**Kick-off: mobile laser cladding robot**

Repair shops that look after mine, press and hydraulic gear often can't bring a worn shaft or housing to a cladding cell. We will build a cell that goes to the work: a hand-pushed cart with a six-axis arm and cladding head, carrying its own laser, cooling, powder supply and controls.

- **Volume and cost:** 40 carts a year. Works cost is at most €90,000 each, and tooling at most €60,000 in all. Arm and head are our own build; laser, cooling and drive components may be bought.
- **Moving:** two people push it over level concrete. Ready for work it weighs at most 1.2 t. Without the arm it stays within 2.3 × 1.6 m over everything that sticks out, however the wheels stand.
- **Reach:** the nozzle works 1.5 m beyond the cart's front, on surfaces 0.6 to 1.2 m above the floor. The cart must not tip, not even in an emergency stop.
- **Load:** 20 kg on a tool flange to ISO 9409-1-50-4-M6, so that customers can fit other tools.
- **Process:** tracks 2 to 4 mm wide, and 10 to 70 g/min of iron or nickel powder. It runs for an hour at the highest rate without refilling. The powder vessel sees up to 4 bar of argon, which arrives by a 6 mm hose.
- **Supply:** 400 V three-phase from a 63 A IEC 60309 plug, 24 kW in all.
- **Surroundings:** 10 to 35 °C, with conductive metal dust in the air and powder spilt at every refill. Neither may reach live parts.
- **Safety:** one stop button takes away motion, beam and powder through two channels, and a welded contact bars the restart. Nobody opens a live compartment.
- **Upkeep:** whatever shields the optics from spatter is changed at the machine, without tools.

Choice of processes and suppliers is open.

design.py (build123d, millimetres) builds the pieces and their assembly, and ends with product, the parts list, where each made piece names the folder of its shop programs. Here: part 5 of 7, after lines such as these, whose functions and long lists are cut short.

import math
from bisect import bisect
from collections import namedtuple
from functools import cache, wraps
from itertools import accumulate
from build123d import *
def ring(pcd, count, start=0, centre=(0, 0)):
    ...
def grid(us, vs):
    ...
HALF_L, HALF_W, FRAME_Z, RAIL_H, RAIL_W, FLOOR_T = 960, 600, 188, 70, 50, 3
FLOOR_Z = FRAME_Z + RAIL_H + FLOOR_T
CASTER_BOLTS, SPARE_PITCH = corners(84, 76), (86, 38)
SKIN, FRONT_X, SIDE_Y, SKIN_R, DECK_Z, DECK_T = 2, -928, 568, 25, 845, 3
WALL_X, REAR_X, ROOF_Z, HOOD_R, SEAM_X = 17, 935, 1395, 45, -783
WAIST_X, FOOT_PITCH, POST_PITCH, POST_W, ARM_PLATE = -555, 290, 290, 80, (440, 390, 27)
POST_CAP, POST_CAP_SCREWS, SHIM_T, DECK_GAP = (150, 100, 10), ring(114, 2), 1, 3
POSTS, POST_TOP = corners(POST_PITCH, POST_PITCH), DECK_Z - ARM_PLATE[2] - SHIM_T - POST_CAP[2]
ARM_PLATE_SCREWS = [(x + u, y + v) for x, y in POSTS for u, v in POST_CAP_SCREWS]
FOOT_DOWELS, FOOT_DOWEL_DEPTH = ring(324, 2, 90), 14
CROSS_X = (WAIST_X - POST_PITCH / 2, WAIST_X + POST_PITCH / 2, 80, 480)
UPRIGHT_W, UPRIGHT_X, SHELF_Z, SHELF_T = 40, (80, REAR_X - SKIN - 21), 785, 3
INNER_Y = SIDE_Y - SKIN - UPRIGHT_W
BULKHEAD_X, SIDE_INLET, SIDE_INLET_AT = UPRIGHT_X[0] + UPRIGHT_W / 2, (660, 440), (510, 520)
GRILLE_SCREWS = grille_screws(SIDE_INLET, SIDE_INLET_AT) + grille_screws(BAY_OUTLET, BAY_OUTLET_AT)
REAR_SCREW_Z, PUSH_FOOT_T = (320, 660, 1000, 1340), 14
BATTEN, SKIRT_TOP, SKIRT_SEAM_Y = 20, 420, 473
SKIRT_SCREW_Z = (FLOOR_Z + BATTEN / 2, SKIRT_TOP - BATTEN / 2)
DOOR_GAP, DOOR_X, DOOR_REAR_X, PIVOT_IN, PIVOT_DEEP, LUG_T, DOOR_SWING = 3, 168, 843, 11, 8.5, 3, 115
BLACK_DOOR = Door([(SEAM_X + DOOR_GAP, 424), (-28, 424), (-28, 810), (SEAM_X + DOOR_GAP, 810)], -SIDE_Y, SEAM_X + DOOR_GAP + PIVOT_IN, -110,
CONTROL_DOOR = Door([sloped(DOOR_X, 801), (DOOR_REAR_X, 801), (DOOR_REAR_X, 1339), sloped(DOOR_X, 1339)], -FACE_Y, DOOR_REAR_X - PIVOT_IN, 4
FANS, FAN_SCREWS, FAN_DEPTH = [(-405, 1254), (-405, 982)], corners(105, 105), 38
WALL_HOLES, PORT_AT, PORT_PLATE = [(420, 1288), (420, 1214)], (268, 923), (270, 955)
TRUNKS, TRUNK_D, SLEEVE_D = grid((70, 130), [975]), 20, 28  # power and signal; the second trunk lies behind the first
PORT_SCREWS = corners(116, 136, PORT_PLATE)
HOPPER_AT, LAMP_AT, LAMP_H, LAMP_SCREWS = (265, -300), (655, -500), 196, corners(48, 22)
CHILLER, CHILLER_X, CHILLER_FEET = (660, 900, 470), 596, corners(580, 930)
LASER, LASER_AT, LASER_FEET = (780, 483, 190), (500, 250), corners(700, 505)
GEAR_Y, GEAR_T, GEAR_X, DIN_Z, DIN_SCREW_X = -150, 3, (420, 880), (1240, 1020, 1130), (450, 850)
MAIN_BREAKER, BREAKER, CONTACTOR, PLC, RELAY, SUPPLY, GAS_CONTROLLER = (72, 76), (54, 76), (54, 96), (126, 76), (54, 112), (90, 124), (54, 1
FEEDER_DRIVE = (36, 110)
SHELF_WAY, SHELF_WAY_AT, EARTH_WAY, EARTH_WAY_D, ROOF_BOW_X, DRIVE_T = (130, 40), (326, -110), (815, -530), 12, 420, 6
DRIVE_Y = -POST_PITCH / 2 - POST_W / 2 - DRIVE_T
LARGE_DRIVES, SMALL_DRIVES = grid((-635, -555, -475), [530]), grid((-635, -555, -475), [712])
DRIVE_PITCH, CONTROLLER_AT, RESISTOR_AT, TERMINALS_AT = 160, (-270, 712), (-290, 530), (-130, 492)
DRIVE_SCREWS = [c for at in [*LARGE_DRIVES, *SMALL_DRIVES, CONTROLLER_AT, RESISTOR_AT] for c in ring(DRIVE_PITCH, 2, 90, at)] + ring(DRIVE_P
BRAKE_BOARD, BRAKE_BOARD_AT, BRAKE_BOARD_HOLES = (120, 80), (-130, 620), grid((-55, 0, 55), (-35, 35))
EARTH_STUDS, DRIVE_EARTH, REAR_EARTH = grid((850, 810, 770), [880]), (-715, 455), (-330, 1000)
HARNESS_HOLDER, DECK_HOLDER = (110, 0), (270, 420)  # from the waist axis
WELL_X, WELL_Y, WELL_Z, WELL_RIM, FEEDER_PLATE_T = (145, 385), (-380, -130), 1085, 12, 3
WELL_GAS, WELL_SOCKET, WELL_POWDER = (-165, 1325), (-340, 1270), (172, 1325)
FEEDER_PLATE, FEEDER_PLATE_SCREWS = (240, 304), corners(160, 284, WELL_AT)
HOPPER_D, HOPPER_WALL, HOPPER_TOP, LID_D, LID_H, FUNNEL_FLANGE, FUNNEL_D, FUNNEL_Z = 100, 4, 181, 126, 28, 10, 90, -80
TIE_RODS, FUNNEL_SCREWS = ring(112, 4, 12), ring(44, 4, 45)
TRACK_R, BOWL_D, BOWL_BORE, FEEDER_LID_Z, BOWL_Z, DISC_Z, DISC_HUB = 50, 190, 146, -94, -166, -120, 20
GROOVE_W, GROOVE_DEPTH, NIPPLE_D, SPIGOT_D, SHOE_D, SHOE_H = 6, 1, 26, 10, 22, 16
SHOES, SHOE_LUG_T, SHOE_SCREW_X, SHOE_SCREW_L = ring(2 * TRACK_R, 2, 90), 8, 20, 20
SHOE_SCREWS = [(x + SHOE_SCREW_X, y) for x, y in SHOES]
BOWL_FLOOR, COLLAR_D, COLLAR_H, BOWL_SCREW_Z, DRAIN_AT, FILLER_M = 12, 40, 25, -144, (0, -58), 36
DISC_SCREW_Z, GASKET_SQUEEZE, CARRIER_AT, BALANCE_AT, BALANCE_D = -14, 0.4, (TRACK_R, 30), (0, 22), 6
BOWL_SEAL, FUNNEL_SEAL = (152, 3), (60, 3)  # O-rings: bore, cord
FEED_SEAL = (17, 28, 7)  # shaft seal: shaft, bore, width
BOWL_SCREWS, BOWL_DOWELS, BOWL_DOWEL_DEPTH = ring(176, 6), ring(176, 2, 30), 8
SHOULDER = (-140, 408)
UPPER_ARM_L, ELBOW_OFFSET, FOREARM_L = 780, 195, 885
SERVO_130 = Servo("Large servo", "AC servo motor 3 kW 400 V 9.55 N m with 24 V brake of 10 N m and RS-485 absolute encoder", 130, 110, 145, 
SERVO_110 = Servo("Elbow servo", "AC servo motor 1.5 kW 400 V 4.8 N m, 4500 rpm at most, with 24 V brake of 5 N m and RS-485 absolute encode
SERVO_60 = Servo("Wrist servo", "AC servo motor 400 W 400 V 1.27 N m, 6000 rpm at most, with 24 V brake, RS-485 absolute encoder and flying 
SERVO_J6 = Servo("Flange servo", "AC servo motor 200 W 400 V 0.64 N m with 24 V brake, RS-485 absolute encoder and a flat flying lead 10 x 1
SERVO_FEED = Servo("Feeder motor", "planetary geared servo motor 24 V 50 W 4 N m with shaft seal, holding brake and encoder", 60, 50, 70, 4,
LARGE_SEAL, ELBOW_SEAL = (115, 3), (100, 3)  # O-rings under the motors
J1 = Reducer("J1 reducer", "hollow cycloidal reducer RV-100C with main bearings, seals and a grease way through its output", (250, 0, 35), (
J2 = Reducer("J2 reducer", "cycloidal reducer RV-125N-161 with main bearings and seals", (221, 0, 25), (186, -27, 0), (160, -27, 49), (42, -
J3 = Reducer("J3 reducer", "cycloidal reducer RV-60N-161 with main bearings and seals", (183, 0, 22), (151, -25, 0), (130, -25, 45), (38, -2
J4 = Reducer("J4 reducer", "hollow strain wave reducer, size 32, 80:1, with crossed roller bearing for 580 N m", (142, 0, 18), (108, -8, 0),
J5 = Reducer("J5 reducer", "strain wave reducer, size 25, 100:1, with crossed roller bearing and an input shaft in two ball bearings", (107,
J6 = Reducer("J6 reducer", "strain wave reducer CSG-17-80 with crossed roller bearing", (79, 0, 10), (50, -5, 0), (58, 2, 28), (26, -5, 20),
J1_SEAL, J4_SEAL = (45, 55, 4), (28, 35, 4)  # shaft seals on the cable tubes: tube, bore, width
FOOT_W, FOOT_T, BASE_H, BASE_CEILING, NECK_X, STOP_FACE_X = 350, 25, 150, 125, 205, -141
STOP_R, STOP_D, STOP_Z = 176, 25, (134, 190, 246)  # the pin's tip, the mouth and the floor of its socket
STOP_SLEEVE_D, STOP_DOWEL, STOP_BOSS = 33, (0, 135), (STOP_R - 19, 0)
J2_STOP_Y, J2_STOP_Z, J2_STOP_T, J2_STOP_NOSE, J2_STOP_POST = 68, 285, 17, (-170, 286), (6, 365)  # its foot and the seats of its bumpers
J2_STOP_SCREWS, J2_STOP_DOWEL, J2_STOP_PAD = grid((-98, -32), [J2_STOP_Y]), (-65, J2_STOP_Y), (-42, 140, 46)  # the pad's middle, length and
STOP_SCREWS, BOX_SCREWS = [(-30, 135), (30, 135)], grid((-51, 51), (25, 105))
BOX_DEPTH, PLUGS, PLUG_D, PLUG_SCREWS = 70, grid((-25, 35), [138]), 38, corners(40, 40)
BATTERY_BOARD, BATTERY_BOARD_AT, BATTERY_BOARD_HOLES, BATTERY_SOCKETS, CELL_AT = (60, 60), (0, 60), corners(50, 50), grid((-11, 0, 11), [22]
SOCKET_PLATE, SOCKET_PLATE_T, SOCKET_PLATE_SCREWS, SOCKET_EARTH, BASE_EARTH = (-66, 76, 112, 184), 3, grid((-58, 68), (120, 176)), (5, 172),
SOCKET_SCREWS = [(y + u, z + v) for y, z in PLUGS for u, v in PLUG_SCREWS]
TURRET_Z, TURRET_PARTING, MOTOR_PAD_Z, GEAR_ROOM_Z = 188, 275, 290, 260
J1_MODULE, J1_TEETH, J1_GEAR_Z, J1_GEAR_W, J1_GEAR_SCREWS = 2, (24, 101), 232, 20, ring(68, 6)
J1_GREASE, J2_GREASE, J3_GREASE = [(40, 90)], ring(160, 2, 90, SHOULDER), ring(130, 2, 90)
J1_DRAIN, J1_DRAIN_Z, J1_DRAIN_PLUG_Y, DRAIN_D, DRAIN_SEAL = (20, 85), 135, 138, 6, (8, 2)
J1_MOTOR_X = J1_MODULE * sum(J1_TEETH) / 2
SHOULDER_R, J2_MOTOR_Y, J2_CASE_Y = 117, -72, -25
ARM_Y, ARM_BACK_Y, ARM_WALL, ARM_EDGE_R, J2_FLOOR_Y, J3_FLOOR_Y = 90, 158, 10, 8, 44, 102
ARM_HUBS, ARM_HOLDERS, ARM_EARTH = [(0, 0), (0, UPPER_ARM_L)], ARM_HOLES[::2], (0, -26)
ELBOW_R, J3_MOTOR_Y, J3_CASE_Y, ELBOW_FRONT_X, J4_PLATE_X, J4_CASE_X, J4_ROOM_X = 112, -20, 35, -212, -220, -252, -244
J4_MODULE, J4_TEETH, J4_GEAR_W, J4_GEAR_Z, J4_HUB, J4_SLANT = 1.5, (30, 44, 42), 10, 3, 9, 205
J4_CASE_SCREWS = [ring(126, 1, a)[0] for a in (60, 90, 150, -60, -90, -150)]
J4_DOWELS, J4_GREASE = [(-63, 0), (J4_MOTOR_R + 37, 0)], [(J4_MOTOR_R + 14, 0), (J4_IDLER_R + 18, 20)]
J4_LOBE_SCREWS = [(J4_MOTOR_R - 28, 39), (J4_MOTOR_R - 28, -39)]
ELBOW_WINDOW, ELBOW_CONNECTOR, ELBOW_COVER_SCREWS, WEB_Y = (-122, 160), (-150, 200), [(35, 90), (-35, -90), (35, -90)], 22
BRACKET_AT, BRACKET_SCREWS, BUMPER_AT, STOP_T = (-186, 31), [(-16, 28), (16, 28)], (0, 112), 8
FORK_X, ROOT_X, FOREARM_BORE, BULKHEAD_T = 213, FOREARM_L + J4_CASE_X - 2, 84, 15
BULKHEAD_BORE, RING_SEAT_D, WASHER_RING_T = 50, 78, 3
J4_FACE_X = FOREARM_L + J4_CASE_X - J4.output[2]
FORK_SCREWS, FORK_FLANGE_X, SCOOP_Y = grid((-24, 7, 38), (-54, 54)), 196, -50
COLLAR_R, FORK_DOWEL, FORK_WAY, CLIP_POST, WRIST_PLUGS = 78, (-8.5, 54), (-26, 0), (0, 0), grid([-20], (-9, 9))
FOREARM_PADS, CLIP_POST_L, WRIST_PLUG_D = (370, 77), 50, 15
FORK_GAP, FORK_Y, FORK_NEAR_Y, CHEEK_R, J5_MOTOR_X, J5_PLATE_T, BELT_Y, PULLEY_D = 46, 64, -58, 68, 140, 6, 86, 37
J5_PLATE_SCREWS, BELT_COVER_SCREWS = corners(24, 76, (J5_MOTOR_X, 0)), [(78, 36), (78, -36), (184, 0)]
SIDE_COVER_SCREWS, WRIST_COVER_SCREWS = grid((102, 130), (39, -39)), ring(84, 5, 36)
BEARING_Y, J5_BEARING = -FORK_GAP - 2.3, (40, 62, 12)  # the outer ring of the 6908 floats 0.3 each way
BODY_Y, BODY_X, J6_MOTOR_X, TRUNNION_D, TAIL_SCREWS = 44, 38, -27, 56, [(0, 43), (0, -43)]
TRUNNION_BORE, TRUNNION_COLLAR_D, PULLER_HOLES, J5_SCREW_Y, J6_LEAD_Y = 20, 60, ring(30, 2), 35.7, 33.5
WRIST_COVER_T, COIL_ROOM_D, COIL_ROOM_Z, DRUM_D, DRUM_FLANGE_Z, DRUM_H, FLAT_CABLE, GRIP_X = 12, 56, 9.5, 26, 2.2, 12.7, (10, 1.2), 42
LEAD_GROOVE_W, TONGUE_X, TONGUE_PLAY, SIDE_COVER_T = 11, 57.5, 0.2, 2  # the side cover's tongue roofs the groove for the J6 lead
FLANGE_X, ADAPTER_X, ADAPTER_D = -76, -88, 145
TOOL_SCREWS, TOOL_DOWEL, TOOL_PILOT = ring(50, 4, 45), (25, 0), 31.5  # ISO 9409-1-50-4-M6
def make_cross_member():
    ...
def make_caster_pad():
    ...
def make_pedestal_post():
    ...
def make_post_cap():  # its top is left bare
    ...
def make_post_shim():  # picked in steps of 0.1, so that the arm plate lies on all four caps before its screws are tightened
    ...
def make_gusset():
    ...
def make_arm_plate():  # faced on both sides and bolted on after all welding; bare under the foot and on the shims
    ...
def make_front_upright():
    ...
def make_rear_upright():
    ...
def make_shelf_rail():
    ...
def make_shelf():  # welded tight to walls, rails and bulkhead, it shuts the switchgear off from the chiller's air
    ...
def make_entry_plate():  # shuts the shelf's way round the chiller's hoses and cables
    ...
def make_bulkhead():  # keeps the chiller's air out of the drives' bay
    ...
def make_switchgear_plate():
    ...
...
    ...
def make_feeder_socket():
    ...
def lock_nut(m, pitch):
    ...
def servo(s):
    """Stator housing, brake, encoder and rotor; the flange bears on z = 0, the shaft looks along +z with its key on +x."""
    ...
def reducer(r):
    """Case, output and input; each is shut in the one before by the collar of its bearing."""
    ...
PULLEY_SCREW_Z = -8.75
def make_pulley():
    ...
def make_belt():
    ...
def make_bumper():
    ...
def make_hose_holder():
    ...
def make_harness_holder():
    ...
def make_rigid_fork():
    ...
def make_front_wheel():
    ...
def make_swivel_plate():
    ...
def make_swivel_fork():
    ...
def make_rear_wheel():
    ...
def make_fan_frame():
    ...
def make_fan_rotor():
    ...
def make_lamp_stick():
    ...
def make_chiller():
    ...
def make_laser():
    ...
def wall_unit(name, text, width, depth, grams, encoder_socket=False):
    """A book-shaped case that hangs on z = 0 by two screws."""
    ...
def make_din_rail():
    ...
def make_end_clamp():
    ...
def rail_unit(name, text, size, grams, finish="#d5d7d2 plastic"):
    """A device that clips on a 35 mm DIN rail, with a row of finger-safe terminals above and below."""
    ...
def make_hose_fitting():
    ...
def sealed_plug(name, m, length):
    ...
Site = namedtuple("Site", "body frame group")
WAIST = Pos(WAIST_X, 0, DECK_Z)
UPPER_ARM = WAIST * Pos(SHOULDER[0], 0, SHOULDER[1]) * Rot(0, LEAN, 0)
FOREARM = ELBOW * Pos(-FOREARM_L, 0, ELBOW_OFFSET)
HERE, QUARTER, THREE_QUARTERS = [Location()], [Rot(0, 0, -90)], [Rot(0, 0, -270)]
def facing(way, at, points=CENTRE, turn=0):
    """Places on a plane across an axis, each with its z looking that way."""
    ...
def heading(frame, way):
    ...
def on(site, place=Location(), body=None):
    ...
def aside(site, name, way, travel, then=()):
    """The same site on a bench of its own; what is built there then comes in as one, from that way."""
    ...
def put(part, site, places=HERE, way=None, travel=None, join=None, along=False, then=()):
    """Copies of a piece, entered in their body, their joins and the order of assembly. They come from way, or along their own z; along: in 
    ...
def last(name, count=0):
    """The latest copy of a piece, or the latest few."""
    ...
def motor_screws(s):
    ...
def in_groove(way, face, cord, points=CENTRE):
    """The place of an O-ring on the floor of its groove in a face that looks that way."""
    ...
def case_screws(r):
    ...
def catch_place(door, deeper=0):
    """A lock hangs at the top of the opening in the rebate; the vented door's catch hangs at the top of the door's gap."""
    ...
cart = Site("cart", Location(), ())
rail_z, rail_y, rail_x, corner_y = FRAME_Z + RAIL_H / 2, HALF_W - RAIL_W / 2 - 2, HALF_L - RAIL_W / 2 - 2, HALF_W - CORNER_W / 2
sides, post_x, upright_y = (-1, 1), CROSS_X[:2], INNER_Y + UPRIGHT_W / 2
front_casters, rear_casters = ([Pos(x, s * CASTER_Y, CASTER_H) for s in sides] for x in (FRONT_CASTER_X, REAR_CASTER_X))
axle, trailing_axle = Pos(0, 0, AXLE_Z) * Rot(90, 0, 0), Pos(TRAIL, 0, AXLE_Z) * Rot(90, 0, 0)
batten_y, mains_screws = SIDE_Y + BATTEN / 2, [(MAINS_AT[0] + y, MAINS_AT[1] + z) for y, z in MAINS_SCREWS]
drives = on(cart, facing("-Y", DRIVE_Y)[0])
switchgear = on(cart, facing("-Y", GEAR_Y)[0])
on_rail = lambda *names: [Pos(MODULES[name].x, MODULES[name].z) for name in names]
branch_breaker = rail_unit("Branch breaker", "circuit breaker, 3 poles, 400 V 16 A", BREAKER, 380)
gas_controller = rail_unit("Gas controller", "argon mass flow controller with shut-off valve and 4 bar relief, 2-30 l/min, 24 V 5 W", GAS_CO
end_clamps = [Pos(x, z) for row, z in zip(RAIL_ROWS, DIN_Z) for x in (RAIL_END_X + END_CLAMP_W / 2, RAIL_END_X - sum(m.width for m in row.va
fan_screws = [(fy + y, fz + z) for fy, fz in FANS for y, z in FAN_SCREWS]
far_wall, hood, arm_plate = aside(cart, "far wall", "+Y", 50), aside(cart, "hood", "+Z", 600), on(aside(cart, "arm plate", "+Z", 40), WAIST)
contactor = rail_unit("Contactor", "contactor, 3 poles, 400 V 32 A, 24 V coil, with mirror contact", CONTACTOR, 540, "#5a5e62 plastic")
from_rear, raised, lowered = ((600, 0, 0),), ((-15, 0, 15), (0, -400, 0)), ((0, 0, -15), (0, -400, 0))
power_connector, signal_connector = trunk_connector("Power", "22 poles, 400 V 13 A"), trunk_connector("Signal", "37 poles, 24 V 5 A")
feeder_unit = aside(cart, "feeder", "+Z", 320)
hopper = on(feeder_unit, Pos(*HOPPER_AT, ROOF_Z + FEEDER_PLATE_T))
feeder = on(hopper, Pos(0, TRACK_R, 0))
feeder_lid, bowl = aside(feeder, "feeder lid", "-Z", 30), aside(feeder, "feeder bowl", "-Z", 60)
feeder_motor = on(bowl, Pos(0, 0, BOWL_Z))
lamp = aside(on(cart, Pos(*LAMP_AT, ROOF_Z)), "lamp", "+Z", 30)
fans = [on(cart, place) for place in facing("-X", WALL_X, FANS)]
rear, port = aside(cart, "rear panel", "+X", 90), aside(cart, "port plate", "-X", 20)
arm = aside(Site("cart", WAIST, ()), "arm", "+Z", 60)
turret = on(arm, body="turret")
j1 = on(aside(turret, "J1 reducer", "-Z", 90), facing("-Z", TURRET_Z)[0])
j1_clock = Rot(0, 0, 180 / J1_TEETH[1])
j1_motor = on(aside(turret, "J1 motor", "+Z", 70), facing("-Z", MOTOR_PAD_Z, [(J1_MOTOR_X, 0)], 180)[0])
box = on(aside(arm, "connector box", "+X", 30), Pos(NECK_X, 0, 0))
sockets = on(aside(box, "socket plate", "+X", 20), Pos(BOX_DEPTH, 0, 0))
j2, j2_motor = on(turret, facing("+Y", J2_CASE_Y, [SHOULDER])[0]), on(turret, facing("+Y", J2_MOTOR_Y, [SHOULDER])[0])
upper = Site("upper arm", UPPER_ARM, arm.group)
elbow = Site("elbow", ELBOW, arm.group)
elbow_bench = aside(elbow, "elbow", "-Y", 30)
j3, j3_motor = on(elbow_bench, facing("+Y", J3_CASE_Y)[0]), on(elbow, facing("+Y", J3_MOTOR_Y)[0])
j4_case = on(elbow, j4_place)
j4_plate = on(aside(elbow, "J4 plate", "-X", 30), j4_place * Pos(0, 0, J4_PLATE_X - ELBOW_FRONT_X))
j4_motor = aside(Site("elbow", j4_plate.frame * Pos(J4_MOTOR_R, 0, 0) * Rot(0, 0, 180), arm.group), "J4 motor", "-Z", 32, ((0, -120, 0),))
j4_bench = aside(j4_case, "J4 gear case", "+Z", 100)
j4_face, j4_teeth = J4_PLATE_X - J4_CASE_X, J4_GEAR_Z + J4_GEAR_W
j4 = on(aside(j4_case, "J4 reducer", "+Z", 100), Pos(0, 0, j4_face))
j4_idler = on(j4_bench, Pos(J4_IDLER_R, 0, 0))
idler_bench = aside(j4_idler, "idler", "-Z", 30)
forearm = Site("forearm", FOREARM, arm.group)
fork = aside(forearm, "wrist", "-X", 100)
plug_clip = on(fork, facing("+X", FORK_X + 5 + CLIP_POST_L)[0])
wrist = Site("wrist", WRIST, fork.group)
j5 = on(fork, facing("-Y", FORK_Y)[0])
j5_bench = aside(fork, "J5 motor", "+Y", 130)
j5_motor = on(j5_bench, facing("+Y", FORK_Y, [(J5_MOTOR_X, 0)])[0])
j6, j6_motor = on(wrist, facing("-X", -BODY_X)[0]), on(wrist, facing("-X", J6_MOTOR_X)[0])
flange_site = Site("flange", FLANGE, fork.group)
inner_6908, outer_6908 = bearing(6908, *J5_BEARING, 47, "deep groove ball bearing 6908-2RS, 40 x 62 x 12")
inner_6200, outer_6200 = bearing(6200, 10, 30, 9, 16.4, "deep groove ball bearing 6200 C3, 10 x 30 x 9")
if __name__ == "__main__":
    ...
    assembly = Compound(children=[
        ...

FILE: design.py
        *put(make_cross_member(), cart, facing("-Y", rail_y - RAIL_W / 2, grid(CROSS_X, [rail_z])), "-Z", 80, ("weld", "Floor-1", "Side rail-1", "Side rail-2")),  # Cross member
        *put(make_caster_pad(), cart, front_casters + rear_casters, "-Z", 20, ("weld", last("Front corner", 2) + last("Rear corner", 2))),  # Caster pad
        # Pedestal frame
        *put(make_pedestal_post(), cart, facing("+Z", FLOOR_Z, [(WAIST_X + x, y) for x, y in POSTS]), "+Z", 30, ("weld", "Floor-1")),  # Pedestal post
        *put(make_post_cap(), cart, facing("+Z", POST_TOP, [(WAIST_X + x, y) for x, y in POSTS]), "+Z", 30, ("weld", last("Pedestal post", 4))),  # Post cap
        *put(make_gusset(), cart, [Pos(x, s * (POST_PITCH + POST_W) / 2, FLOOR_Z) * Rot(0, 0, 90 - 90 * s) for x in post_x for s in sides], "+Z", 30, ("weld", "Floor-1", last("Pedestal post", 4))),  # Gusset
        *put(make_drive_plate(), cart, [Pos(0, DRIVE_Y, 0)], "-Y", 30, ("weld", "Pedestal post-1", "Pedestal post-3")),  # Drive plate
        # Cabinet frame
        *put(make_front_upright(), cart, [Pos(UPRIGHT_X[0], s * upright_y, FLOOR_Z) for s in sides], "+Z", 30, ("weld", "Floor-1")),  # Front upright
        *put(make_rear_upright(), cart, [Pos(UPRIGHT_X[1], s * upright_y, FLOOR_Z) for s in sides], "+Z", 30, ("weld", "Floor-1")),  # Rear upright
        *put(make_shelf_rail(), cart, facing("-Y", INNER_Y, grid(UPRIGHT_X, [SHELF_Z - UPRIGHT_W / 2])), "+Z", 650, ("weld", ["Front upright-1", "Rear upright-1"], ["Front upright-2", "Rear upright-2"])),  # Shelf rail
        *put(make_bulkhead(), cart, [Pos(BULKHEAD_X, 0, 0)], "+X", 30, ("weld", "Floor-1", "Front upright-1", "Front upright-2", "Shelf rail-1"), then=((0, 0, 1200),)),  # Bulkhead
        *put(make_shelf(), cart, [Pos(0, 0, SHELF_Z)], "+Z", 650, ("weld", *last("Shelf rail", 2), "Bulkhead-1")),  # Shelf
        *put(make_switchgear_plate(), cart, [Pos(0, GEAR_Y, SHELF_Z + SHELF_T)], "+Z", 650, ("weld", "Shelf-1")),  # Switchgear plate
        *put(make_earth_stud(), switchgear, facing("+Z", 0, EARTH_STUDS), join=("weld", "Switchgear plate-1")),  # Earth stud
        *put(make_earth_stud(), drives, [Pos(*DRIVE_EARTH)], join=("weld", "Drive plate-1")),  # Earth stud
        *put(make_shelf_rail(), cart, facing("-Y", INNER_Y, grid(UPRIGHT_X, [ROOF_Z - SKIN - UPRIGHT_W / 2])), "+Z", 50, ("weld", ["Front upright-1", "Rear upright-1"], ["Front upright-2", "Rear upright-2"])),  # Shelf rail
        # Black skin
        *put(make_pedestal_front(), cart, HERE, "-X", 200, ("weld", "Floor-1")),  # Pedestal front
        *put(make_near_wall(), cart, [Pos(0, -SIDE_Y, 0)], "-Y", 50, ("weld", "Floor-1", "Pedestal front-1", "Front upright-1", "Rear upright-1", "Bulkhead-1", "Shelf-1")),  # Near wall
        *put(make_cabinet_cheek(), cart, [Pos(0, -SIDE_Y, 0)], "-Y", 50, ("weld", "Near wall-1", "Front upright-1", "Rear upright-1")),  # Cabinet cheek
        *put(make_far_wall(), far_wall, [Pos(0, SIDE_Y - SKIN, 0)], join=("weld", "Floor-1", "Pedestal front-1", "Front upright-2", "Rear upright-2", "Bulkhead-1", "Shelf-1")),  # Far wall
        *put(make_clinch_nut(), far_wall, facing("-Y", SIDE_Y - SKIN, GRILLE_SCREWS), join=("press", "Far wall-1")),  # Clinch nut
        *put(make_door_frame(), cart, [Pos(0, -SIDE_Y, 0)], "+Y", 30, ("weld", "Near wall-1", "Pedestal front-1")),  # Door frame
        *put(make_lock_lug(), cart, [catch_place(BLACK_DOOR, LUG_T - SKIN), catch_place(CONTROL_DOOR)], "+Y", 30, ("weld", ["Door frame-1", "Cabinet cheek-1"])),  # Lock lug
        *put(make_deck(), cart, [Pos(0, 0, DECK_Z)], "+Z", 30, ("weld", "Pedestal front-1", "Near wall-1", "Far wall-1")),  # Deck
        *put(make_hood(), hood, join=("weld", "Deck-1", "Cabinet cheek-1", "Far wall-1", *last("Shelf rail", 2))),  # Hood
        *put(make_clinch_nut(), hood, facing("-Z", ROOF_Z - SKIN, FEEDER_PLATE_SCREWS), join=("press", "Hood-1")),  # Clinch nut
        *put(make_shelf_rail(), hood, facing("-Y", INNER_Y, [(ROOF_BOW_X, ROOF_Z - SKIN - UPRIGHT_W / 2)]), "-Z", 60, ("weld", "Hood-1")),  # Shelf rail
        *put(make_well_front(), hood, HERE, "-Z", 30, ("weld", "Hood-1")),  # Well front
        *put(make_well_back(), hood, HERE, "-Z", 320, ("weld", "Hood-1", "Well front-1")),  # Well back
        *put(make_well_floor(), hood, HERE, "-Z", 30, ("weld", "Well front-1", "Well back-1")),  # Well floor
        *put(make_front_batten(), cart, facing("+Y", -530, grid([FRONT_X - BATTEN / 2], SKIRT_SCREW_Z), 180), "-X", 40, ("weld", "Pedestal front-1")),  # Front batten
        *put(make_side_batten(), cart, facing("+X", SIDE_BATTEN_X[0], grid([-batten_y], SKIRT_SCREW_Z), 180), "-Y", 40, ("weld", "Pedestal front-1", "Near wall-1")),  # Side batten
        *put(make_side_batten(), cart, facing("+X", SIDE_BATTEN_X[0], grid([batten_y], SKIRT_SCREW_Z)), "+Y", 40, ("weld", "Pedestal front-1", "Far wall-1")),  # Side batten
        *put(make_rivet_nut(), cart, facing("+X", UPRIGHT_X[1] + UPRIGHT_W / 2, grid((-upright_y, upright_y), REAR_SCREW_Z)), join=("stake", ["Rear upright-1"] * 4 + ["Rear upright-2"] * 4)),  # Rivet nut
        *put(make_clinch_nut(), on(cart, WAIST), facing("-Z", -DECK_T, [DECK_HOLDER]), join=("press", "Deck-1")),  # Clinch nut
        *put(make_hose_holder(), on(cart, WAIST), facing("+Z", 0, [DECK_HOLDER]), travel=12),  # Hose holder
        # The arm's seat, after welding and coating
        *put(make_post_shim(), on(cart, WAIST), facing("+Z", -ARM_PLATE[2] - SHIM_T, POSTS), travel=40),  # Post shim
        *put(make_arm_plate(), arm_plate),  # Arm plate
        *put(make_deck_seal(), arm_plate, HERE, "+Z", 20, ("glue", "Arm plate-1")),  # Deck seal
        *put(dowel(10, 24), arm_plate, facing("+Z", -12, FOOT_DOWELS), join=("press", "Arm plate-1")),  # Dowel 10x24
        *put(make_harness_holder(), arm_plate, facing("+Z", 0, [HARNESS_HOLDER]), travel=12),  # Harness holder
        *put(cap_screw(10, 30), on(cart, WAIST), facing("+Z", -10.5, ARM_PLATE_SCREWS)),  # Screw M10x30
        # Casters
        *put(make_rigid_fork(), cart, front_casters[:1], "-Z", 30),  # Rigid fork
        *put(make_front_wheel(), on(cart, front_casters[0], "near front wheel"), [axle], along=True),  # Front wheel
        *put(make_rigid_fork(), cart, front_casters[1:], "-Z", 30),  # Rigid fork
        *put(make_front_wheel(), on(cart, front_casters[1], "far front wheel"), [axle], along=True),  # Front wheel
        *put(make_swivel_plate(), cart, rear_casters[:1], "-Z", 30),  # Swivel plate
        *put(make_swivel_fork(), on(cart, rear_casters[0], "near swivel"), along=True),  # Swivel fork
        *put(make_rear_wheel(), on(cart, rear_casters[0], "near rear wheel"), [trailing_axle], along=True),  # Rear wheel
        *put(make_swivel_plate(), cart, rear_casters[1:], "-Z", 30),  # Swivel plate
        *put(make_swivel_fork(), on(cart, rear_casters[1], "far swivel"), along=True),  # Swivel fork
        *put(make_rear_wheel(), on(cart, rear_casters[1], "far rear wheel"), [trailing_axle], along=True),  # Rear wheel
        *put(cap_screw(10, 16), cart, [caster * place for caster in front_casters + rear_casters for place in facing("-Z", -5, CASTER_BOLTS)]),  # Screw M10x16
        # Drives and brake board, through the black door
        *put(wall_unit("Large drive", "servo drive 400 V 3 kW 9 A, 27 A peak, with safe torque off", 76, 180, 2600, encoder_socket=True), drives, facing("+Z", 0, LARGE_DRIVES), travel=20, then=raised),  # Large drive
        *put(wall_unit("Small drive", "servo drive 400 V 0.75 kW 3 A, 9 A peak, with safe torque off", 52, 160, 1300, encoder_socket=True), drives, facing("+Z", 0, SMALL_DRIVES), travel=20, then=lowered),  # Small drive
        *put(wall_unit("Motion controller", "robot motion controller, EtherCAT, 24 V 30 W", 110, 130, 1500), drives, [Pos(*CONTROLLER_AT)], travel=20, then=lowered),  # Motion controller
        *put(wall_unit("Braking resistor", "braking resistor 40 ohm 500 W with thermal switch", 60, 34, 900), drives, [Pos(*RESISTOR_AT)], travel=20, then=raised),  # Braking resistor
        *put(wall_unit("Trunk terminals", "covered terminal strip, 60 poles, 400 V 16 A, with shield clamps", 100, 60, 700), drives, facing("+Z", 0, [TERMINALS_AT], 90), travel=20, then=raised),  # Trunk terminals
        *put(cap_screw(5, 8), drives, facing("+Z", 3, [c for c in DRIVE_SCREWS if c[1] < BRAKE_BOARD_AT[1]]), travel=190, then=raised),  # Screw M5x8
        *put(cap_screw(5, 8), drives, facing("+Z", 3, [c for c in DRIVE_SCREWS if c[1] > BRAKE_BOARD_AT[1]]), travel=190, then=lowered),  # Screw M5x8
        *put(standoff(3, 10), on(drives, Pos(*BRAKE_BOARD_AT)), facing("+Z", 0, BRAKE_BOARD_HOLES)),  # Standoff M3x10
        *put(make_brake_board(), on(drives, Pos(*BRAKE_BOARD_AT)), [Pos(0, 0, 10)], travel=400),  # Brake board
        *put(cap_screw(3, 6), on(drives, Pos(*BRAKE_BOARD_AT)), facing("+Z", 11.6, BRAKE_BOARD_HOLES)),  # Screw M3x6
        # Laser, chiller and switchgear, from the rear
        *put(make_laser(), cart, [Pos(*LASER_AT, SHELF_Z + SHELF_T)], "+X", 880),  # Laser
        *put(cap_screw(6, 16), on(cart, Pos(*LASER_AT, SHELF_Z + SHELF_T)), facing("+Z", 3, LASER_FEET)),  # Screw M6x16
        *put(nut(6), on(cart, Pos(*LASER_AT, 0)), facing("-Z", SHELF_Z, LASER_FEET), travel=60, then=((1000, 0, 0),)),  # Nut M6
        *put(make_chiller(), cart, [Pos(CHILLER_X, 0, FLOOR_Z)], "+X", 780),  # Chiller
        *put(cap_screw(6, 16), on(cart, Pos(CHILLER_X, 0, FLOOR_Z)), facing("+Z", 3, CHILLER_FEET)),  # Screw M6x16
        *put(nut(6), on(cart, Pos(CHILLER_X, 0, 0)), facing("-Z", FLOOR_Z - FLOOR_T, CHILLER_FEET), travel=12),  # Nut M6
        *put(make_din_rail(), switchgear, [Pos(0, z) for z in DIN_Z], travel=20, then=from_rear),  # Din rail
        *put(button_screw(5, 12), switchgear, facing("+Z", 1, grid(DIN_SCREW_X, DIN_Z))),  # Button screw M5x12
        *put(nut(5), switchgear, facing("-Z", -GEAR_T, grid(DIN_SCREW_X, DIN_Z)), travel=15),  # Nut M5
        *put(rail_unit("Main breaker", "circuit breaker, 4 poles, 400 V 63 A", MAIN_BREAKER, 520), switchgear, on_rail("main"), travel=130, then=from_rear, join=("snap", "Din rail-1")),  # Main breaker
        *put(rail_unit("Laser breaker", "circuit breaker, 3 poles, 400 V 25 A", BREAKER, 380), switchgear, on_rail("laser"), travel=130, then=from_rear, join=("snap", "Din rail-1")),  # Laser breaker
        *put(branch_breaker, switchgear, on_rail("chiller", "drives"), travel=130, then=from_rear, join=("snap", "Din rail-1")),  # Branch breaker
        *put(branch_breaker, switchgear, on_rail("controls"), travel=130, then=from_rear, join=("snap", "Din rail-1")),  # Branch breaker
        *put(contactor, switchgear, on_rail("contactor"), travel=130, then=from_rear, join=("snap", "Din rail-1")),  # Contactor

        *put(rail_unit("Feeder drive", "servo drive 24 V 5 A, 10 A peak, with brake output", FEEDER_DRIVE, 280, "#54585c plastic"), switchgear, on_rail("feeder"), travel=130, then=from_rear, join=("snap", "Din rail-1")),  # Feeder drive
        *put(rail_unit("Process controller", "PLC 24 V 12 W with EtherCAT and 0-10 V outputs", PLC, 480, "#4a5560 plastic"), switchgear, on_rail("plc"), travel=130, then=from_rear, join=("snap", "Din rail-2")),  # Process controller
        *put(rail_unit("Safety relay", "two-channel safety relay 24 V with four safety contacts of 6 A and a signal contact", RELAY, 220, "#e8c820 plastic"), switchgear, on_rail("relay"), travel=130, then=from_rear, join=("snap", "Din rail-2")),  # Safety relay
        *put(rail_unit("Power supply", "power supply 400 V to 24 V 20 A with fused outputs", SUPPLY, 1500, "aluminium"), switchgear, on_rail("supply"), travel=130, then=from_rear, join=("snap", "Din rail-2")),  # Power supply
        *put(gas_controller, switchgear, on_rail("shield"), travel=130, then=from_rear, join=("snap", "Din rail-2")),  # Gas controller
        *put(gas_controller, switchgear, on_rail("carrier"), travel=130, then=from_rear, join=("snap", "Din rail-2")),  # Gas controller
        *put(rail_unit("Contact block", "two-channel contact expansion block 24 V for a safety relay, with eight safety contacts of 6 A and a feedback contact", RELAY, 330, "#e8c820 plastic"), switchgear, on_rail("block"), travel=130, then=from_rear, join=("snap", "Din rail-3")),  # Contact block
        *put(contactor, switchgear, on_rail("laser_contactor"), travel=130, then=from_rear, join=("snap", "Din rail-3")),  # Contactor
        *put(make_end_clamp(), switchgear, end_clamps, travel=130, then=from_rear, join=("snap", [rail for rail in last("Din rail", 3) for _ in sides])),  # End clamp
        *put(make_entry_plate(), cart, [Pos(0, 0, SHELF_Z + SHELF_T)], travel=20, join=("glue", "Shelf-1")),  # Entry plate
        *put(make_shelf_grommet(), cart, [Pos(*EARTH_WAY, SHELF_Z + SHELF_T)], travel=20, join=("glue", "Shelf-1")),  # Shelf grommet
        # Hopper and feeder: built on their plate, and lowered into the well
        *put(gland(16, 6), cart, facing("+X", WELL_X[1] + SKIN, [WELL_GAS]) + facing("+Y", WELL_Y[1] + SKIN, [WELL_POWDER]), travel=15),  # Gland M16
        *put(lock_nut(16, 1.5), cart, facing("-X", WELL_X[1], [WELL_GAS]) + facing("-Y", WELL_Y[1], [WELL_POWDER]), travel=60, then=((0, 0, 120),)),  # Lock nut M16
        *put(make_feeder_socket(), cart, facing("-X", WELL_X[1], [WELL_SOCKET]), travel=70, then=((0, 0, 170),)),  # Feeder socket
        *put(lock_nut(20, 1.5), cart, facing("+X", WELL_X[1] + SKIN, [WELL_SOCKET]), travel=600),  # Lock nut M20
        *put(make_feeder_plate(), feeder_unit, [Pos(0, 0, ROOF_Z)]),  # Feeder plate
        *put(make_funnel(), hopper, travel=100),  # Funnel
        *put(make_balance_pipe(), hopper, [Pos(*BALANCE_AT, FUNNEL_Z)], travel=100, join=("glue", "Funnel-1")),  # Balance pipe
        *put(make_hopper_gasket(), hopper, [Pos(0, 0, 4)], travel=190),  # Hopper gasket
        *put(make_hopper(), hopper, [Pos(0, 0, 6 - GASKET_SQUEEZE)], travel=190),  # Hopper
        *put(make_tie_rod(), hopper, facing("+Z", FUNNEL_FLANGE, TIE_RODS), travel=200),  # Tie rod
        *put(cap_screw(5, 25), hopper, facing("-Z", -FEEDER_PLATE_T, TIE_RODS), travel=130),  # Screw M5x25
        *put(make_hopper_gasket(), hopper, [Pos(0, 0, HOPPER_TOP + 4)], travel=20),  # Hopper gasket
        *put(make_hopper_lid(), hopper, [Pos(0, 0, HOPPER_TOP)], travel=20),  # Hopper lid
        *put(cap_screw(5, 35), hopper, facing("+Z", HOPPER_TOP + LID_H - 5.5, TIE_RODS)),  # Screw M5x35
        *put(sealed_plug("Filler plug", FILLER_M, 16), hopper, [Pos(0, 0, HOPPER_TOP + LID_H)]),  # Filler plug
        *put(make_feeder_lid(), feeder_lid, [Pos(0, 0, FEEDER_LID_Z)]),  # Feeder lid
        *put(o_ring(*FUNNEL_SEAL), feeder_lid, in_groove("+Z", FUNNEL_Z, FUNNEL_SEAL[1], [(0, -TRACK_R)])),  # O-ring 60x3
        *put(make_shoe_nipple(), feeder_lid, facing("+Z", FEEDER_LID_Z, SHOES), "-Z", 30, ("press", "Feeder lid-1")),  # Shoe nipple
        *put(make_hose_fitting(), feeder_lid, facing("+Z", FUNNEL_Z, [(0, TRACK_R), CARRIER_AT])),  # Hose fitting
        *put(cap_screw(5, 20), hopper, facing("-Z", FEEDER_LID_Z + 5.5, FUNNEL_SCREWS)),  # Screw M5x20
        *put(dowel(5, 14), feeder, facing("-Z", FEEDER_LID_Z + 7.5, BOWL_DOWELS), join=("press", "Feeder lid-1")),  # Dowel 5x14
        *put(make_shoe_spring(), feeder, facing("+Z", DISC_Z + SHOE_H, SHOES), "-Z", 20),  # Shoe spring
        *put(make_suction_shoe(), feeder, facing("+Z", DISC_Z, SHOES[:1]), "-Z", 20),  # Suction shoe
        *put(make_spreader_shoe(), feeder, facing("+Z", DISC_Z, SHOES[1:]), "-Z", 20),  # Spreader shoe
        *put(make_shoulder_screw(), feeder, facing("-Z", FEEDER_LID_Z, SHOE_SCREWS)),  # Shoulder screw
        *put(make_feeder_bowl(), bowl, [Pos(0, 0, BOWL_Z)]),  # Feeder bowl
        *put(o_ring(*BOWL_SEAL), bowl, in_groove("+Z", FEEDER_LID_Z, BOWL_SEAL[1])),  # O-ring 152x3
        *put(shaft_seal(*FEED_SEAL, "pressure shaft seal for 10 bar, with dust lip,"), bowl, [Pos(0, 0, BOWL_Z + COLLAR_H - FEED_SEAL[2])], join=("press", "Feeder bowl-1")),  # Shaft seal 17
        *put(sealed_plug("Drain plug", 20, 12), bowl, facing("-Z", BOWL_Z, [DRAIN_AT])),  # Drain plug
        *put(servo(SERVO_FEED)[0], feeder_motor, HERE, "-Z", 55),  # Feeder motor stator
        *put(servo(SERVO_FEED)[1], feeder_motor, along=True),  # Feeder motor brake
        *put(servo(SERVO_FEED)[2], feeder_motor, along=True),  # Feeder motor encoder
        *put(servo(SERVO_FEED)[3], on(feeder_motor, body="metering disc"), along=True),  # Feeder motor rotor
        *put(cap_screw(4, 12), feeder_motor, motor_screws(SERVO_FEED)),  # Screw M4x12
        *put(make_metering_disc(), on(bowl, body="metering disc"), [Pos(0, 0, DISC_Z)], travel=50),  # Metering disc
        *put(set_screw(5, 10), on(bowl, body="metering disc"), facing("+Y", SERVO_FEED.shaft / 2 + 10, [(0, DISC_Z + DISC_SCREW_Z)]), travel=95),  # Set screw M5x10
        *put(screw_plug(8), bowl, facing("+Y", BOWL_D / 2 - 1, [(0, DISC_Z + DISC_SCREW_Z)])),  # Plug M8
        *put(cap_screw(5, 60), feeder, facing("-Z", BOWL_SCREW_Z, BOWL_SCREWS), travel=90),  # Screw M5x60
        *put(button_screw(6, 12), cart, facing("+Z", ROOF_Z + FEEDER_PLATE_T, FEEDER_PLATE_SCREWS)),  # Button screw M6x12
        # Lamp, fans and glands
        *put(make_lamp_post(), lamp),  # Lamp post
        *put(make_insert(), lamp, facing("-Z", 0, LAMP_SCREWS), join=("press", "Lamp post-1")),  # Insert
        *put(make_lamp_stick(), lamp, HERE, "-Z", 200, ("glue", "Lamp post-1")),  # Lamp stick
        *put(make_lamp_lens(), lamp, HERE, "-X", 60, ("glue", "Lamp post-1")),  # Lamp lens
        *put(cap_screw(4, 8), on(cart, Pos(*LAMP_AT, ROOF_Z)), facing("-Z", -SKIN, LAMP_SCREWS)),  # Screw M4x8
        *put(make_fan_frame(), fans[0]),  # Fan frame
        *put(make_fan_rotor(), on(fans[0], body="upper fan"), along=True),  # Fan rotor
        *put(make_fan_frame(), fans[1]),  # Fan frame
        *put(make_fan_rotor(), on(fans[1], body="lower fan"), along=True),  # Fan rotor
        *put(make_fan_guard(), cart, facing("-X", WALL_X - FAN_DEPTH, FANS)),  # Fan guard
        *put(cap_screw(4, 50), cart, facing("-X", WALL_X - FAN_DEPTH - 1, fan_screws)),  # Screw M4x50
        *put(make_filter_frame(), cart, facing("+X", WALL_X + SKIN, FANS[:1]), travel=60, then=((0, 0, FANS[1][1] - FANS[0][1]), (1000, 0, 0))),  # Filter frame
        *put(make_filter_mat(), cart, facing("+X", WALL_X + SKIN, FANS[:1]), along=True),  # Filter mat
        *put(make_filter_frame(), cart, facing("+X", WALL_X + SKIN, FANS[1:]), travel=1060),  # Filter frame
        *put(make_filter_mat(), cart, facing("+X", WALL_X + SKIN, FANS[1:]), along=True),  # Filter mat
        *put(nut(4), cart, facing("+X", WALL_X + SKIN + 2, fan_screws), travel=15),  # Nut M4
        *put(make_port_plate(), port, [Pos(WALL_X, 0, 0)]),  # Port plate
        *put(make_port_grommet(), port, [Pos(WALL_X, 0, 0)], "+X", 10, ("glue", "Port plate-1")),  # Port grommet
        *put(button_screw(4, 10), cart, facing("-X", WALL_X - SKIN, PORT_SCREWS)),  # Button screw M4x10
        *put(nut(4), cart, facing("+X", WALL_X + SKIN, PORT_SCREWS), travel=15),  # Nut M4
        *put(make_blanking_plug(), cart, facing("-X", WALL_X, WALL_HOLES)),  # Blanking plug
        *put(lock_nut(20, 1.5), cart, facing("+X", WALL_X + SKIN, WALL_HOLES), travel=1000),  # Lock nut M20
        *put(gland(32, TRUNK_D), cart, facing("-X", WALL_X, TRUNKS)),  # Gland M32
        *put(lock_nut(32, 1.5), cart, facing("+X", WALL_X + SKIN, TRUNKS), travel=15, then=((0, 0, 100), (1000, 0, 0))),  # Lock nut M32
        # Arm: waist
        *put(make_turret(), turret),  # Turret
        *put(make_stop_pin(), turret, [Pos(STOP_R, 0, 0)], "-Z", 70, ("press", "Turret-1")),  # Stop pin
        *put(make_stop_sleeve(), turret, [Pos(STOP_R, 0, STOP_Z[0] + 2)], "-Z", 70, ("press", "Stop pin-1")),  # Stop sleeve
        *put(reducer(J1)[0], j1),  # J1 reducer case
        *put(reducer(J1)[1], on(j1, body="cart"), along=True),  # J1 reducer output
        *put(reducer(J1)[2], on(j1, j1_clock, "J1 input"), along=True),  # J1 reducer input
        *put(make_j1_gear(), on(j1, j1_clock, "J1 input"), facing("-Z", J1.input[1]), travel=20),  # J1 gear
        *put(cap_screw(6, 20), on(j1, j1_clock, "J1 input"), facing("-Z", J1.input[1] - 10, J1_GEAR_SCREWS)),  # Screw M6x20
        *put(shaft_seal(*J1_SEAL), on(j1, j1_clock, "J1 input"), facing("-Z", J1.input[1] - 4), join=("press", "J1 gear-1")),  # Shaft seal 45
        *put(cap_screw(10, 45), on(turret, facing("-Z", TURRET_Z)[0]), case_screws(J1)),  # Screw M10x45
        *put(o_ring(*DRAIN_SEAL), arm, in_groove("+Z", TURRET_Z - J1.output[2], DRAIN_SEAL[1], [J1_DRAIN]), "-Z", 20),  # O-ring 8x2
        *put(make_base(), arm, HERE, "-Z", 30),  # Base
        *put(screw_plug(8), arm, facing("+Y", J1_DRAIN_PLUG_Y, [(J1_DRAIN[0], J1_DRAIN_Z)])),  # Plug M8
        *put(cap_screw(12, 40), arm, facing("-Z", BASE_CEILING, bolt_ring(J1.taps))),  # Screw M12x40
        *put(make_cable_tube(), turret, [Pos(0, 0, TURRET_PARTING)], travel=170, join=("press", "Turret-1")),  # Cable tube
        *put(make_cable_clamp(), turret, [Pos(0, 0, TURRET_PARTING)], join=("press", "Cable tube-1")),  # Cable clamp
        *put(screw_plug(8), turret, facing("+Z", TURRET_PARTING, J1_GREASE)),  # Plug M8
        *put(o_ring(*LARGE_SEAL), turret, in_groove("+Z", MOTOR_PAD_Z, LARGE_SEAL[1], [(J1_MOTOR_X, 0)])),  # O-ring 115x3
        *put(servo(SERVO_130)[0], j1_motor),  # Large servo stator
        *put(servo(SERVO_130)[1], j1_motor, along=True),  # Large servo brake
        *put(servo(SERVO_130)[2], j1_motor, QUARTER, along=True),  # Large servo encoder
        *put(servo(SERVO_130)[3], on(j1_motor, body="J1 rotor"), along=True),  # Large servo rotor
        *put(make_j1_pinion(), on(j1_motor, body="J1 rotor"), [Pos(0, 0, 37)], travel=50),  # J1 pinion
        *put(set_screw(6, 8), on(j1_motor, body="J1 rotor"), facing("+Y", SERVO_130.shaft / 2 + 8, [(0, 27)])),  # Set screw M6x8
        *put(cap_screw(8, 25), Site("turret", j1_motor.frame, arm.group), motor_screws(SERVO_130)),  # Screw M8x25
        *put(dowel(10, 24), arm, facing("-X", STOP_FACE_X + 12, [STOP_DOWEL]), join=("press", "Base-1")),  # Dowel 10x24
        *put(make_waist_stop(), arm, [Pos(STOP_FACE_X, 0, 0)], "-X", 30),  # Waist stop
        *put(button_screw(8, 20), arm, facing("-X", STOP_FACE_X - 10, STOP_SCREWS)),  # Button screw M8x20
        *put(make_earth_lug(), arm, facing("+X", NECK_X, [BASE_EARTH], 180), travel=20),  # Earth lug
        *put(cap_screw(5, 10), arm, facing("+X", NECK_X + 1.5, [BASE_EARTH])),  # Screw M5x10
        *put(make_connector_box(), box),  # Connector box
        *put(make_battery_board(), box, facing("-X", BOX_DEPTH - 13, [BATTERY_BOARD_AT], 180), travel=70),  # Battery board
        *put(tapping_screw(2.9, 9.5), box, facing("-X", BOX_DEPTH - 14.6, [(BATTERY_BOARD_AT[0] + y, BATTERY_BOARD_AT[1] + z) for y, z in BATTERY_BOARD_HOLES])),  # Tapping screw 2.9x9.5
        *put(make_socket_plate(), sockets),  # Socket plate
        *put(make_earth_lug(), sockets, facing("-X", 0, [SOCKET_EARTH], 90), travel=20),  # Earth lug
        *put(cap_screw(5, 8), sockets, facing("-X", -1.5, [SOCKET_EARTH])),  # Screw M5x8
        *put(power_connector[0], sockets, facing("+X", SOCKET_PLATE_T, PLUGS[:1]), travel=20),  # Power socket
        *put(power_connector[1], sockets, facing("+X", SOCKET_PLATE_T, PLUGS[:1]), along=True),  # Power plug
        *put(signal_connector[0], sockets, facing("+X", SOCKET_PLATE_T, PLUGS[1:]), travel=20),  # Signal socket
        *put(signal_connector[1], sockets, facing("+X", SOCKET_PLATE_T, PLUGS[1:]), along=True),  # Signal plug
        *put(cap_screw(3, 8), sockets, facing("+X", SOCKET_PLATE_T + 4, SOCKET_SCREWS)),  # Screw M3x8
        *put(tapping_screw(3.5, 13), box, facing("+X", BOX_DEPTH + SOCKET_PLATE_T, SOCKET_PLATE_SCREWS)),  # Tapping screw 3.5x13
        *put(washer(6), arm, facing("+X", NECK_X + BOX_DEPTH, BOX_SCREWS)),  # Washer M6
        *put(cap_screw(6, 80), arm, facing("+X", NECK_X + BOX_DEPTH + 1.6, BOX_SCREWS)),  # Screw M6x80
        # Shoulder
        *put(reducer(J2)[0], j2, travel=50),  # J2 reducer case
        *put(reducer(J2)[1], Site("upper arm", UPPER_ARM * facing("+Y", J2_CASE_Y)[0], arm.group), along=True),  # J2 reducer output
        *put(reducer(J2)[2], on(j2, body="J2 rotor"), along=True),  # J2 reducer input
        *put(cap_screw(10, 45), j2, case_screws(J2)),  # Screw M10x45
        *put(screw_plug(8), turret, facing("-Y", J2_MOTOR_Y, J2_GREASE)),  # Plug M8
        *put(o_ring(*LARGE_SEAL), turret, in_groove("-Y", J2_MOTOR_Y, LARGE_SEAL[1], [SHOULDER])),  # O-ring 115x3
        *put(servo(SERVO_130)[0], j2_motor, HERE, "-Z", 70),  # Large servo stator
        *put(servo(SERVO_130)[1], j2_motor, along=True),  # Large servo brake
        *put(servo(SERVO_130)[2], j2_motor, QUARTER, along=True),  # Large servo encoder
        *put(servo(SERVO_130)[3], on(j2_motor, body="J2 rotor"), along=True),  # Large servo rotor
        *put(cap_screw(8, 20), j2_motor, motor_screws(SERVO_130)),  # Screw M8x20
        *put(dowel(10, 24), turret, facing("+Z", J2_STOP_Z - 12, [J2_STOP_DOWEL]), join=("press", "Turret-1")),  # Dowel 10x24
        *put(make_shoulder_stop(), turret, HERE, "+Z", 40),  # Shoulder stop
        *put(cap_screw(12, 30), turret, facing("+Z", J2_STOP_Z + J2_STOP_T, J2_STOP_SCREWS)),  # Screw M12x30
        *put(make_bumper(), turret, facing("-X", J2_STOP_NOSE[0], [(J2_STOP_Y, J2_STOP_NOSE[1])]) + facing("+Z", J2_STOP_POST[1], [(J2_STOP_POST[0], J2_STOP_Y)]), travel=12),  # Bumper
        *put(make_upper_arm(), upper, HERE, "+Y", 30),  # Upper arm
        *put(washer(12), upper, facing("+Y", J2_FLOOR_Y, bolt_ring(J2.taps)), travel=130),  # Washer M12
        *put(cap_screw(12, 40), upper, facing("+Y", J2_FLOOR_Y + 2.5, bolt_ring(J2.taps))),  # Screw M12x40
        *put(make_earth_lug(), upper, facing("+Y", J2_FLOOR_Y, [ARM_EARTH]), travel=130),  # Earth lug
        *put(cap_screw(5, 10), upper, facing("+Y", J2_FLOOR_Y + 1.5, [ARM_EARTH]), travel=130),  # Screw M5x10
        # Elbow
        *put(make_elbow_housing(), elbow_bench),  # Elbow housing
        *put(reducer(J3)[0], j3, travel=50),  # J3 reducer case
        *put(reducer(J3)[1], Site("upper arm", UPPER_ARM * facing("+Y", J3_CASE_Y, [(0, UPPER_ARM_L)])[0], j3.group), along=True),  # J3 reducer output
        *put(reducer(J3)[2], on(j3, body="J3 rotor"), along=True),  # J3 reducer input
        *put(cap_screw(8, 40), j3, case_screws(J3)),  # Screw M8x40
        *put(washer(10), upper, facing("+Y", J3_FLOOR_Y, bolt_ring(J3.taps, (0, UPPER_ARM_L))), travel=70),  # Washer M10
        *put(cap_screw(10, 40), upper, facing("+Y", J3_FLOOR_Y + 2, bolt_ring(J3.taps, (0, UPPER_ARM_L)))),  # Screw M10x40
        *put(screw_plug(8), elbow, facing("-Y", J3_MOTOR_Y, J3_GREASE)),  # Plug M8
        *put(o_ring(*ELBOW_SEAL), elbow, in_groove("-Y", J3_MOTOR_Y, ELBOW_SEAL[1])),  # O-ring 100x3
        *put(servo(SERVO_110)[0], j3_motor, HERE, "-Z", 70),  # Elbow servo stator
        *put(servo(SERVO_110)[1], j3_motor, along=True),  # Elbow servo brake
        *put(servo(SERVO_110)[2], j3_motor, THREE_QUARTERS, along=True),  # Elbow servo encoder
        *put(servo(SERVO_110)[3], on(j3_motor, body="J3 rotor"), along=True),  # Elbow servo rotor
        *put(cap_screw(8, 25), j3_motor, motor_screws(SERVO_110)),  # Screw M8x25
        *put(make_bumper_bracket(), on(aside(elbow, "elbow stop", "+Y", 30), BRACKET)),  # Bumper bracket
        *put(make_bumper_rib(), on(aside(elbow, "elbow stop", "+Y", 30), BRACKET), join=("weld", "Bumper bracket-1")),  # Bumper rib
        *put(cap_screw(8, 20), on(elbow, BRACKET), facing("+Y", WEB_Y + STOP_T, BRACKET_SCREWS)),  # Screw M8x20
        *put(make_bumper(), on(elbow, BRACKET), facing("-Z", 0, [BUMPER_AT]), travel=12),  # Bumper
        *put(make_arm_connector(), elbow, facing("+Y", max(ELBOW_FACETS), [ELBOW_CONNECTOR])),  # Arm connector
        # Forearm roll
        *put(make_j4_motor_plate(), j4_plate),  # J4 motor plate
        *put(make_j4_cable_tube(), j4_plate, HERE, "+Z", 20, ("press", "J4 motor plate-1")),  # J4 cable tube
        *put(dowel(5, 12), j4_plate, facing("+Z", 2, J4_DOWELS), join=("press", "J4 motor plate-1")),  # Dowel 5x12
        *put(make_j4_gear_case(), j4_bench),  # J4 gear case
        *put(make_idler_pin(), j4_idler, HERE, "-Z", 40, ("press", "J4 gear case-1")),  # Idler pin
        *put(screw_plug(8), j4_bench, facing("+Z", j4_face, J4_GREASE)),  # Plug M8
        *put(make_j4_idler(), on(idler_bench, body="J4 idler"), [Pos(0, 0, J4_GEAR_Z) * Rot(0, 0, 180 / J4_TEETH[1])]),  # J4 idler
        *put(outer_6200, on(idler_bench, body="J4 idler"), [Pos(0, 0, J4_GEAR_Z + 1)], join=("press", "J4 idler-1")),  # Bearing 6200 outer
        *put(inner_6200, idler_bench, [Pos(0, 0, J4_GEAR_Z + 1)], along=True),  # Bearing 6200 inner
        *put(e_clip(8), j4_idler, [Pos(0, 0, J4_GEAR_Z - 0.05)], "-X", 4.5, then=([20 * v for v in heading(j4_idler.frame, "-Z")],)),  # E clip 8
        *put(cap_screw(6, 50), j4_case, facing("+Z", j4_face - 6.5, J4_CASE_SCREWS)),  # Screw M6x50
        *put(cap_screw(5, 20), j4_case, facing("-Z", J4_PLATE_X - ELBOW_FRONT_X, J4_LOBE_SCREWS)),  # Screw M5x20
        *put(reducer(J4)[0], j4),  # J4 reducer case
        *put(reducer(J4)[1], Site("forearm", FOREARM * facing("-X", FOREARM_L + J4_CASE_X)[0], j4.group), along=True),  # J4 reducer output
        *put(reducer(J4)[2], on(j4, body="J4 input"), along=True),  # J4 reducer input
        *put(shaft_seal(*J4_SEAL), on(j4, body="J4 input"), facing("-Z", J4.input[1] + 1 + J4_SEAL[2]), join=("press", "J4 reducer input-1")),  # Shaft seal 28
        *put(make_j4_gear(), on(j4, body="J4 input"), facing("-Z", j4_teeth - j4_face), travel=30),  # J4 gear

        *put(set_screw(4, 6), on(j4, body="J4 input"), facing("-Y", -J4.input[0] / 2 - 6, [(0, j4_teeth - j4_face + J4_HUB / 2)])),  # Set screw M4x6
        *put(cap_screw(5, 30), on(j4_case, Pos(0, 0, j4_face)), case_screws(J4)),  # Screw M5x30
        *put(make_forearm(), forearm, HERE, "-X", 60),  # Forearm
        *put(make_washer_ring(), forearm, facing("-X", J4_FACE_X - BULKHEAD_T), travel=370),  # Washer ring
        *put(cap_screw(6, 30), forearm, facing("-X", J4_FACE_X - BULKHEAD_T - WASHER_RING_T, bolt_ring(J4.taps))),  # Screw M6x30
        *put(dowel(6, 20), forearm, facing("-X", FORK_X + 10, [FORK_DOWEL]), join=("press", "Forearm-1")),  # Dowel 6x20
        *put(servo(SERVO_60)[0], j4_motor, HERE, "-Z", 40),  # Wrist servo stator
        *put(servo(SERVO_60)[1], j4_motor, along=True),  # Wrist servo brake
        *put(servo(SERVO_60)[2], j4_motor, QUARTER, along=True),  # Wrist servo encoder
        *put(servo(SERVO_60)[3], on(j4_motor, body="J4 rotor"), along=True),  # Wrist servo rotor
        *put(make_j4_pinion(), on(j4_motor, body="J4 rotor"), facing("-Z", ELBOW_FRONT_X - J4_PLATE_X + j4_teeth), "+Z", 30),  # J4 pinion
        *put(set_screw(4, 6), on(j4_motor, body="J4 rotor"), facing("-Y", -SERVO_60.shaft / 2 - 6, [(0, ELBOW_FRONT_X - J4_PLATE_X + j4_teeth + J4_HUB / 2)])),  # Set screw M4x6
        *put(cap_screw(4, 12), Site("elbow", j4_motor.frame, arm.group), motor_screws(SERVO_60)),  # Screw M4x12
        # Wrist: built on the bench, plugged in, and then bolted to the forearm
        *put(make_wrist_fork(), fork),  # Wrist fork
        *put(make_wrist_body(), wrist, HERE, "-X", 130),  # Wrist body
        *put(reducer(J5)[0], j5, HERE, "-Z", 40),  # J5 reducer case
        *put(reducer(J5)[1], on(wrist, facing("-Y", FORK_Y)[0]), along=True),  # J5 reducer output
        *put(reducer(J5)[2], on(j5, body="J5 input"), along=True),  # J5 reducer input
        *put(cap_screw(5, 20), j5, case_screws(J5)),  # Screw M5x20
        *put(make_low_screw(), wrist, facing("-Y", J5_SCREW_Y, bolt_ring(J5.taps)), travel=110),  # Low screw
        *put(make_trunnion(), wrist, facing("-Y", -BODY_Y), travel=40, join=("press", "Wrist body-1")),  # Trunnion
        *put(inner_6908, wrist, facing("-Y", BEARING_Y), travel=25, join=("press", "Trunnion-1")),  # Bearing 6908 inner
        *put(outer_6908, fork, facing("-Y", BEARING_Y), along=True),  # Bearing 6908 outer
        *put(make_cable_drum(), wrist, facing("-Y", BEARING_Y - J5_BEARING[2]), join=("press", "Trunnion-1")),  # Cable drum
        *put(make_cable_grip(), fork, facing("-Y", SCOOP_Y, [(GRIP_X, 0)]), join=("glue", "Wrist fork-1")),  # Cable grip
        *put(servo(SERVO_J6)[0], j6_motor, HERE, "-Z", 100),  # Flange servo stator
        *put(servo(SERVO_J6)[1], j6_motor, along=True),  # Flange servo brake
        *put(servo(SERVO_J6)[2], j6_motor, THREE_QUARTERS, along=True),  # Flange servo encoder
        *put(servo(SERVO_J6)[3], on(j6_motor, body="J6 rotor"), along=True),  # Flange servo rotor
        *put(cap_screw(4, 16), j6_motor, motor_screws(SERVO_J6), travel=110),  # Screw M4x16
        *put(reducer(J6)[0], j6, travel=30),  # J6 reducer case
        *put(reducer(J6)[1], on(flange_site, facing("-X", -BODY_X, turn=FLANGE_CLOCK - 45)[0]), along=True),  # J6 reducer output
        *put(reducer(J6)[2], on(j6, body="J6 rotor"), along=True),  # J6 reducer input
        *put(cap_screw(4, 16), j6, case_screws(J6)),  # Screw M4x16
        *put(make_tail_cap(), wrist, HERE, "+X", 45),  # Tail cap
        *put(cap_screw(4, 12), wrist, facing("+X", BODY_X + 4, TAIL_SCREWS)),  # Screw M4x12
        *put(make_tool_flange(), flange_site, facing("-X", -BODY_X - J6.output[2])),  # Tool flange
        *put(cap_screw(5, 12), on(flange_site, facing("-X", FLANGE_X)[0]), facing("+Z", -5.5, ring(J6.taps.pcd, J6.taps.count, FLANGE_CLOCK))),  # Screw M5x12
        *put(dowel(6, 14), on(flange_site, facing("-X", FLANGE_X)[0]), facing("+Z", -7, [TOOL_DOWEL]), join=("press", "Tool flange-1")),  # Dowel 6x14
        *put(make_j5_motor_plate(), j5_bench, [Pos(0, FORK_Y, 0)]),  # J5 motor plate
        *put(servo(SERVO_60)[0], j5_motor, HERE, "-Z", 40),  # Wrist servo stator
        *put(servo(SERVO_60)[1], j5_motor, along=True),  # Wrist servo brake
        *put(servo(SERVO_60)[2], j5_motor, QUARTER, along=True),  # Wrist servo encoder
        *put(servo(SERVO_60)[3], on(j5_motor, body="J5 rotor"), along=True),  # Wrist servo rotor
        *put(cap_screw(4, 12), j5_motor, motor_screws(SERVO_60)),  # Screw M4x12
        *put(make_pulley(), on(j5_bench, body="J5 rotor"), facing("+Y", BELT_Y, [(J5_MOTOR_X, 0)]), travel=25),  # Pulley
        *put(set_screw(3, 6), on(j5_bench, facing("+Y", BELT_Y, [(J5_MOTOR_X, 0)])[0], "J5 rotor"), facing("+Y", 13, [(0, PULLEY_SCREW_Z)])),  # Set screw M3x6
        *put(cap_screw(4, 16), fork, facing("+Y", FORK_Y + J5_PLATE_T, J5_PLATE_SCREWS)),  # Screw M4x16
        *put(make_pulley(), on(fork, body="J5 input"), facing("+Y", BELT_Y), travel=25),  # Pulley
        *put(set_screw(3, 6), on(fork, facing("+Y", BELT_Y)[0], "J5 input"), facing("+Y", 13, [(0, PULLEY_SCREW_Z)])),  # Set screw M3x6
        *put(make_belt(), fork, [Pos(0, BELT_Y, 0)], "+Y", 20),  # Belt
        *put(standoff(5, CLIP_POST_L), fork, facing("+X", FORK_X + 5, [CLIP_POST]), travel=15),  # Standoff M5x50
        *put(make_plug_clip(), plug_clip),  # Plug clip
        *put(cap_screw(5, 16), plug_clip, facing("+Z", 6, [CLIP_POST])),  # Screw M5x16
        *put(make_wrist_plug(), plug_clip, facing("+Z", 0, WRIST_PLUGS), join=("clamp", "Plug clip-1")),  # Wrist plug
        *put(cap_screw(6, 30), forearm, facing("-X", FORK_FLANGE_X, FORK_SCREWS[::2]), then=([40 * v for v in heading(FOREARM, "-Z")],)),  # Screw M6x30
        *put(cap_screw(6, 30), forearm, facing("-X", FORK_FLANGE_X, FORK_SCREWS[1::2]), then=([40 * v for v in heading(FOREARM, "+Z")],)),  # Screw M6x30
        # Covers
        *put(make_belt_cover(), forearm, [Pos(0, FORK_Y, 0)], "+Y", 40),  # Belt cover
        *put(cap_screw(4, 40), forearm, facing("+Y", FORK_Y + 31.5, BELT_COVER_SCREWS)),  # Screw M4x40
        *put(make_wrist_side_cover(), forearm, [Pos(0, FORK_NEAR_Y, 0)], "-Y", 20),  # Wrist side cover
        *put(button_screw(4, 8), forearm, facing("-Y", FORK_NEAR_Y - SIDE_COVER_T, SIDE_COVER_SCREWS)),  # Button screw M4x8
        *put(make_tongue_seal(), forearm, facing("-Y", FORK_NEAR_Y - SIDE_COVER_T, [(TONGUE_X, 0)]), join=("glue", "Wrist side cover-1")),  # Tongue seal
        *put(make_wrist_cover(), forearm, facing("-Y", -FORK_Y)),  # Wrist cover
        *put(cap_screw(5, 16), forearm, facing("-Y", -FORK_Y - WRIST_COVER_T + 5.5, WRIST_COVER_SCREWS)),  # Screw M5x16
        *put(make_elbow_cover(), aside(elbow, "elbow cover", "-Y", 200)),  # Elbow cover
        *put(make_roll_cover(), aside(elbow, "elbow cover", "-Y", 200), HERE, "-X", 60, ("glue", "Elbow cover-1")),  # Roll cover
        *put(cap_screw(5, 12), elbow, facing("-Y", J3_MOTOR_Y - 5, ELBOW_COVER_SCREWS)),  # Screw M5x12
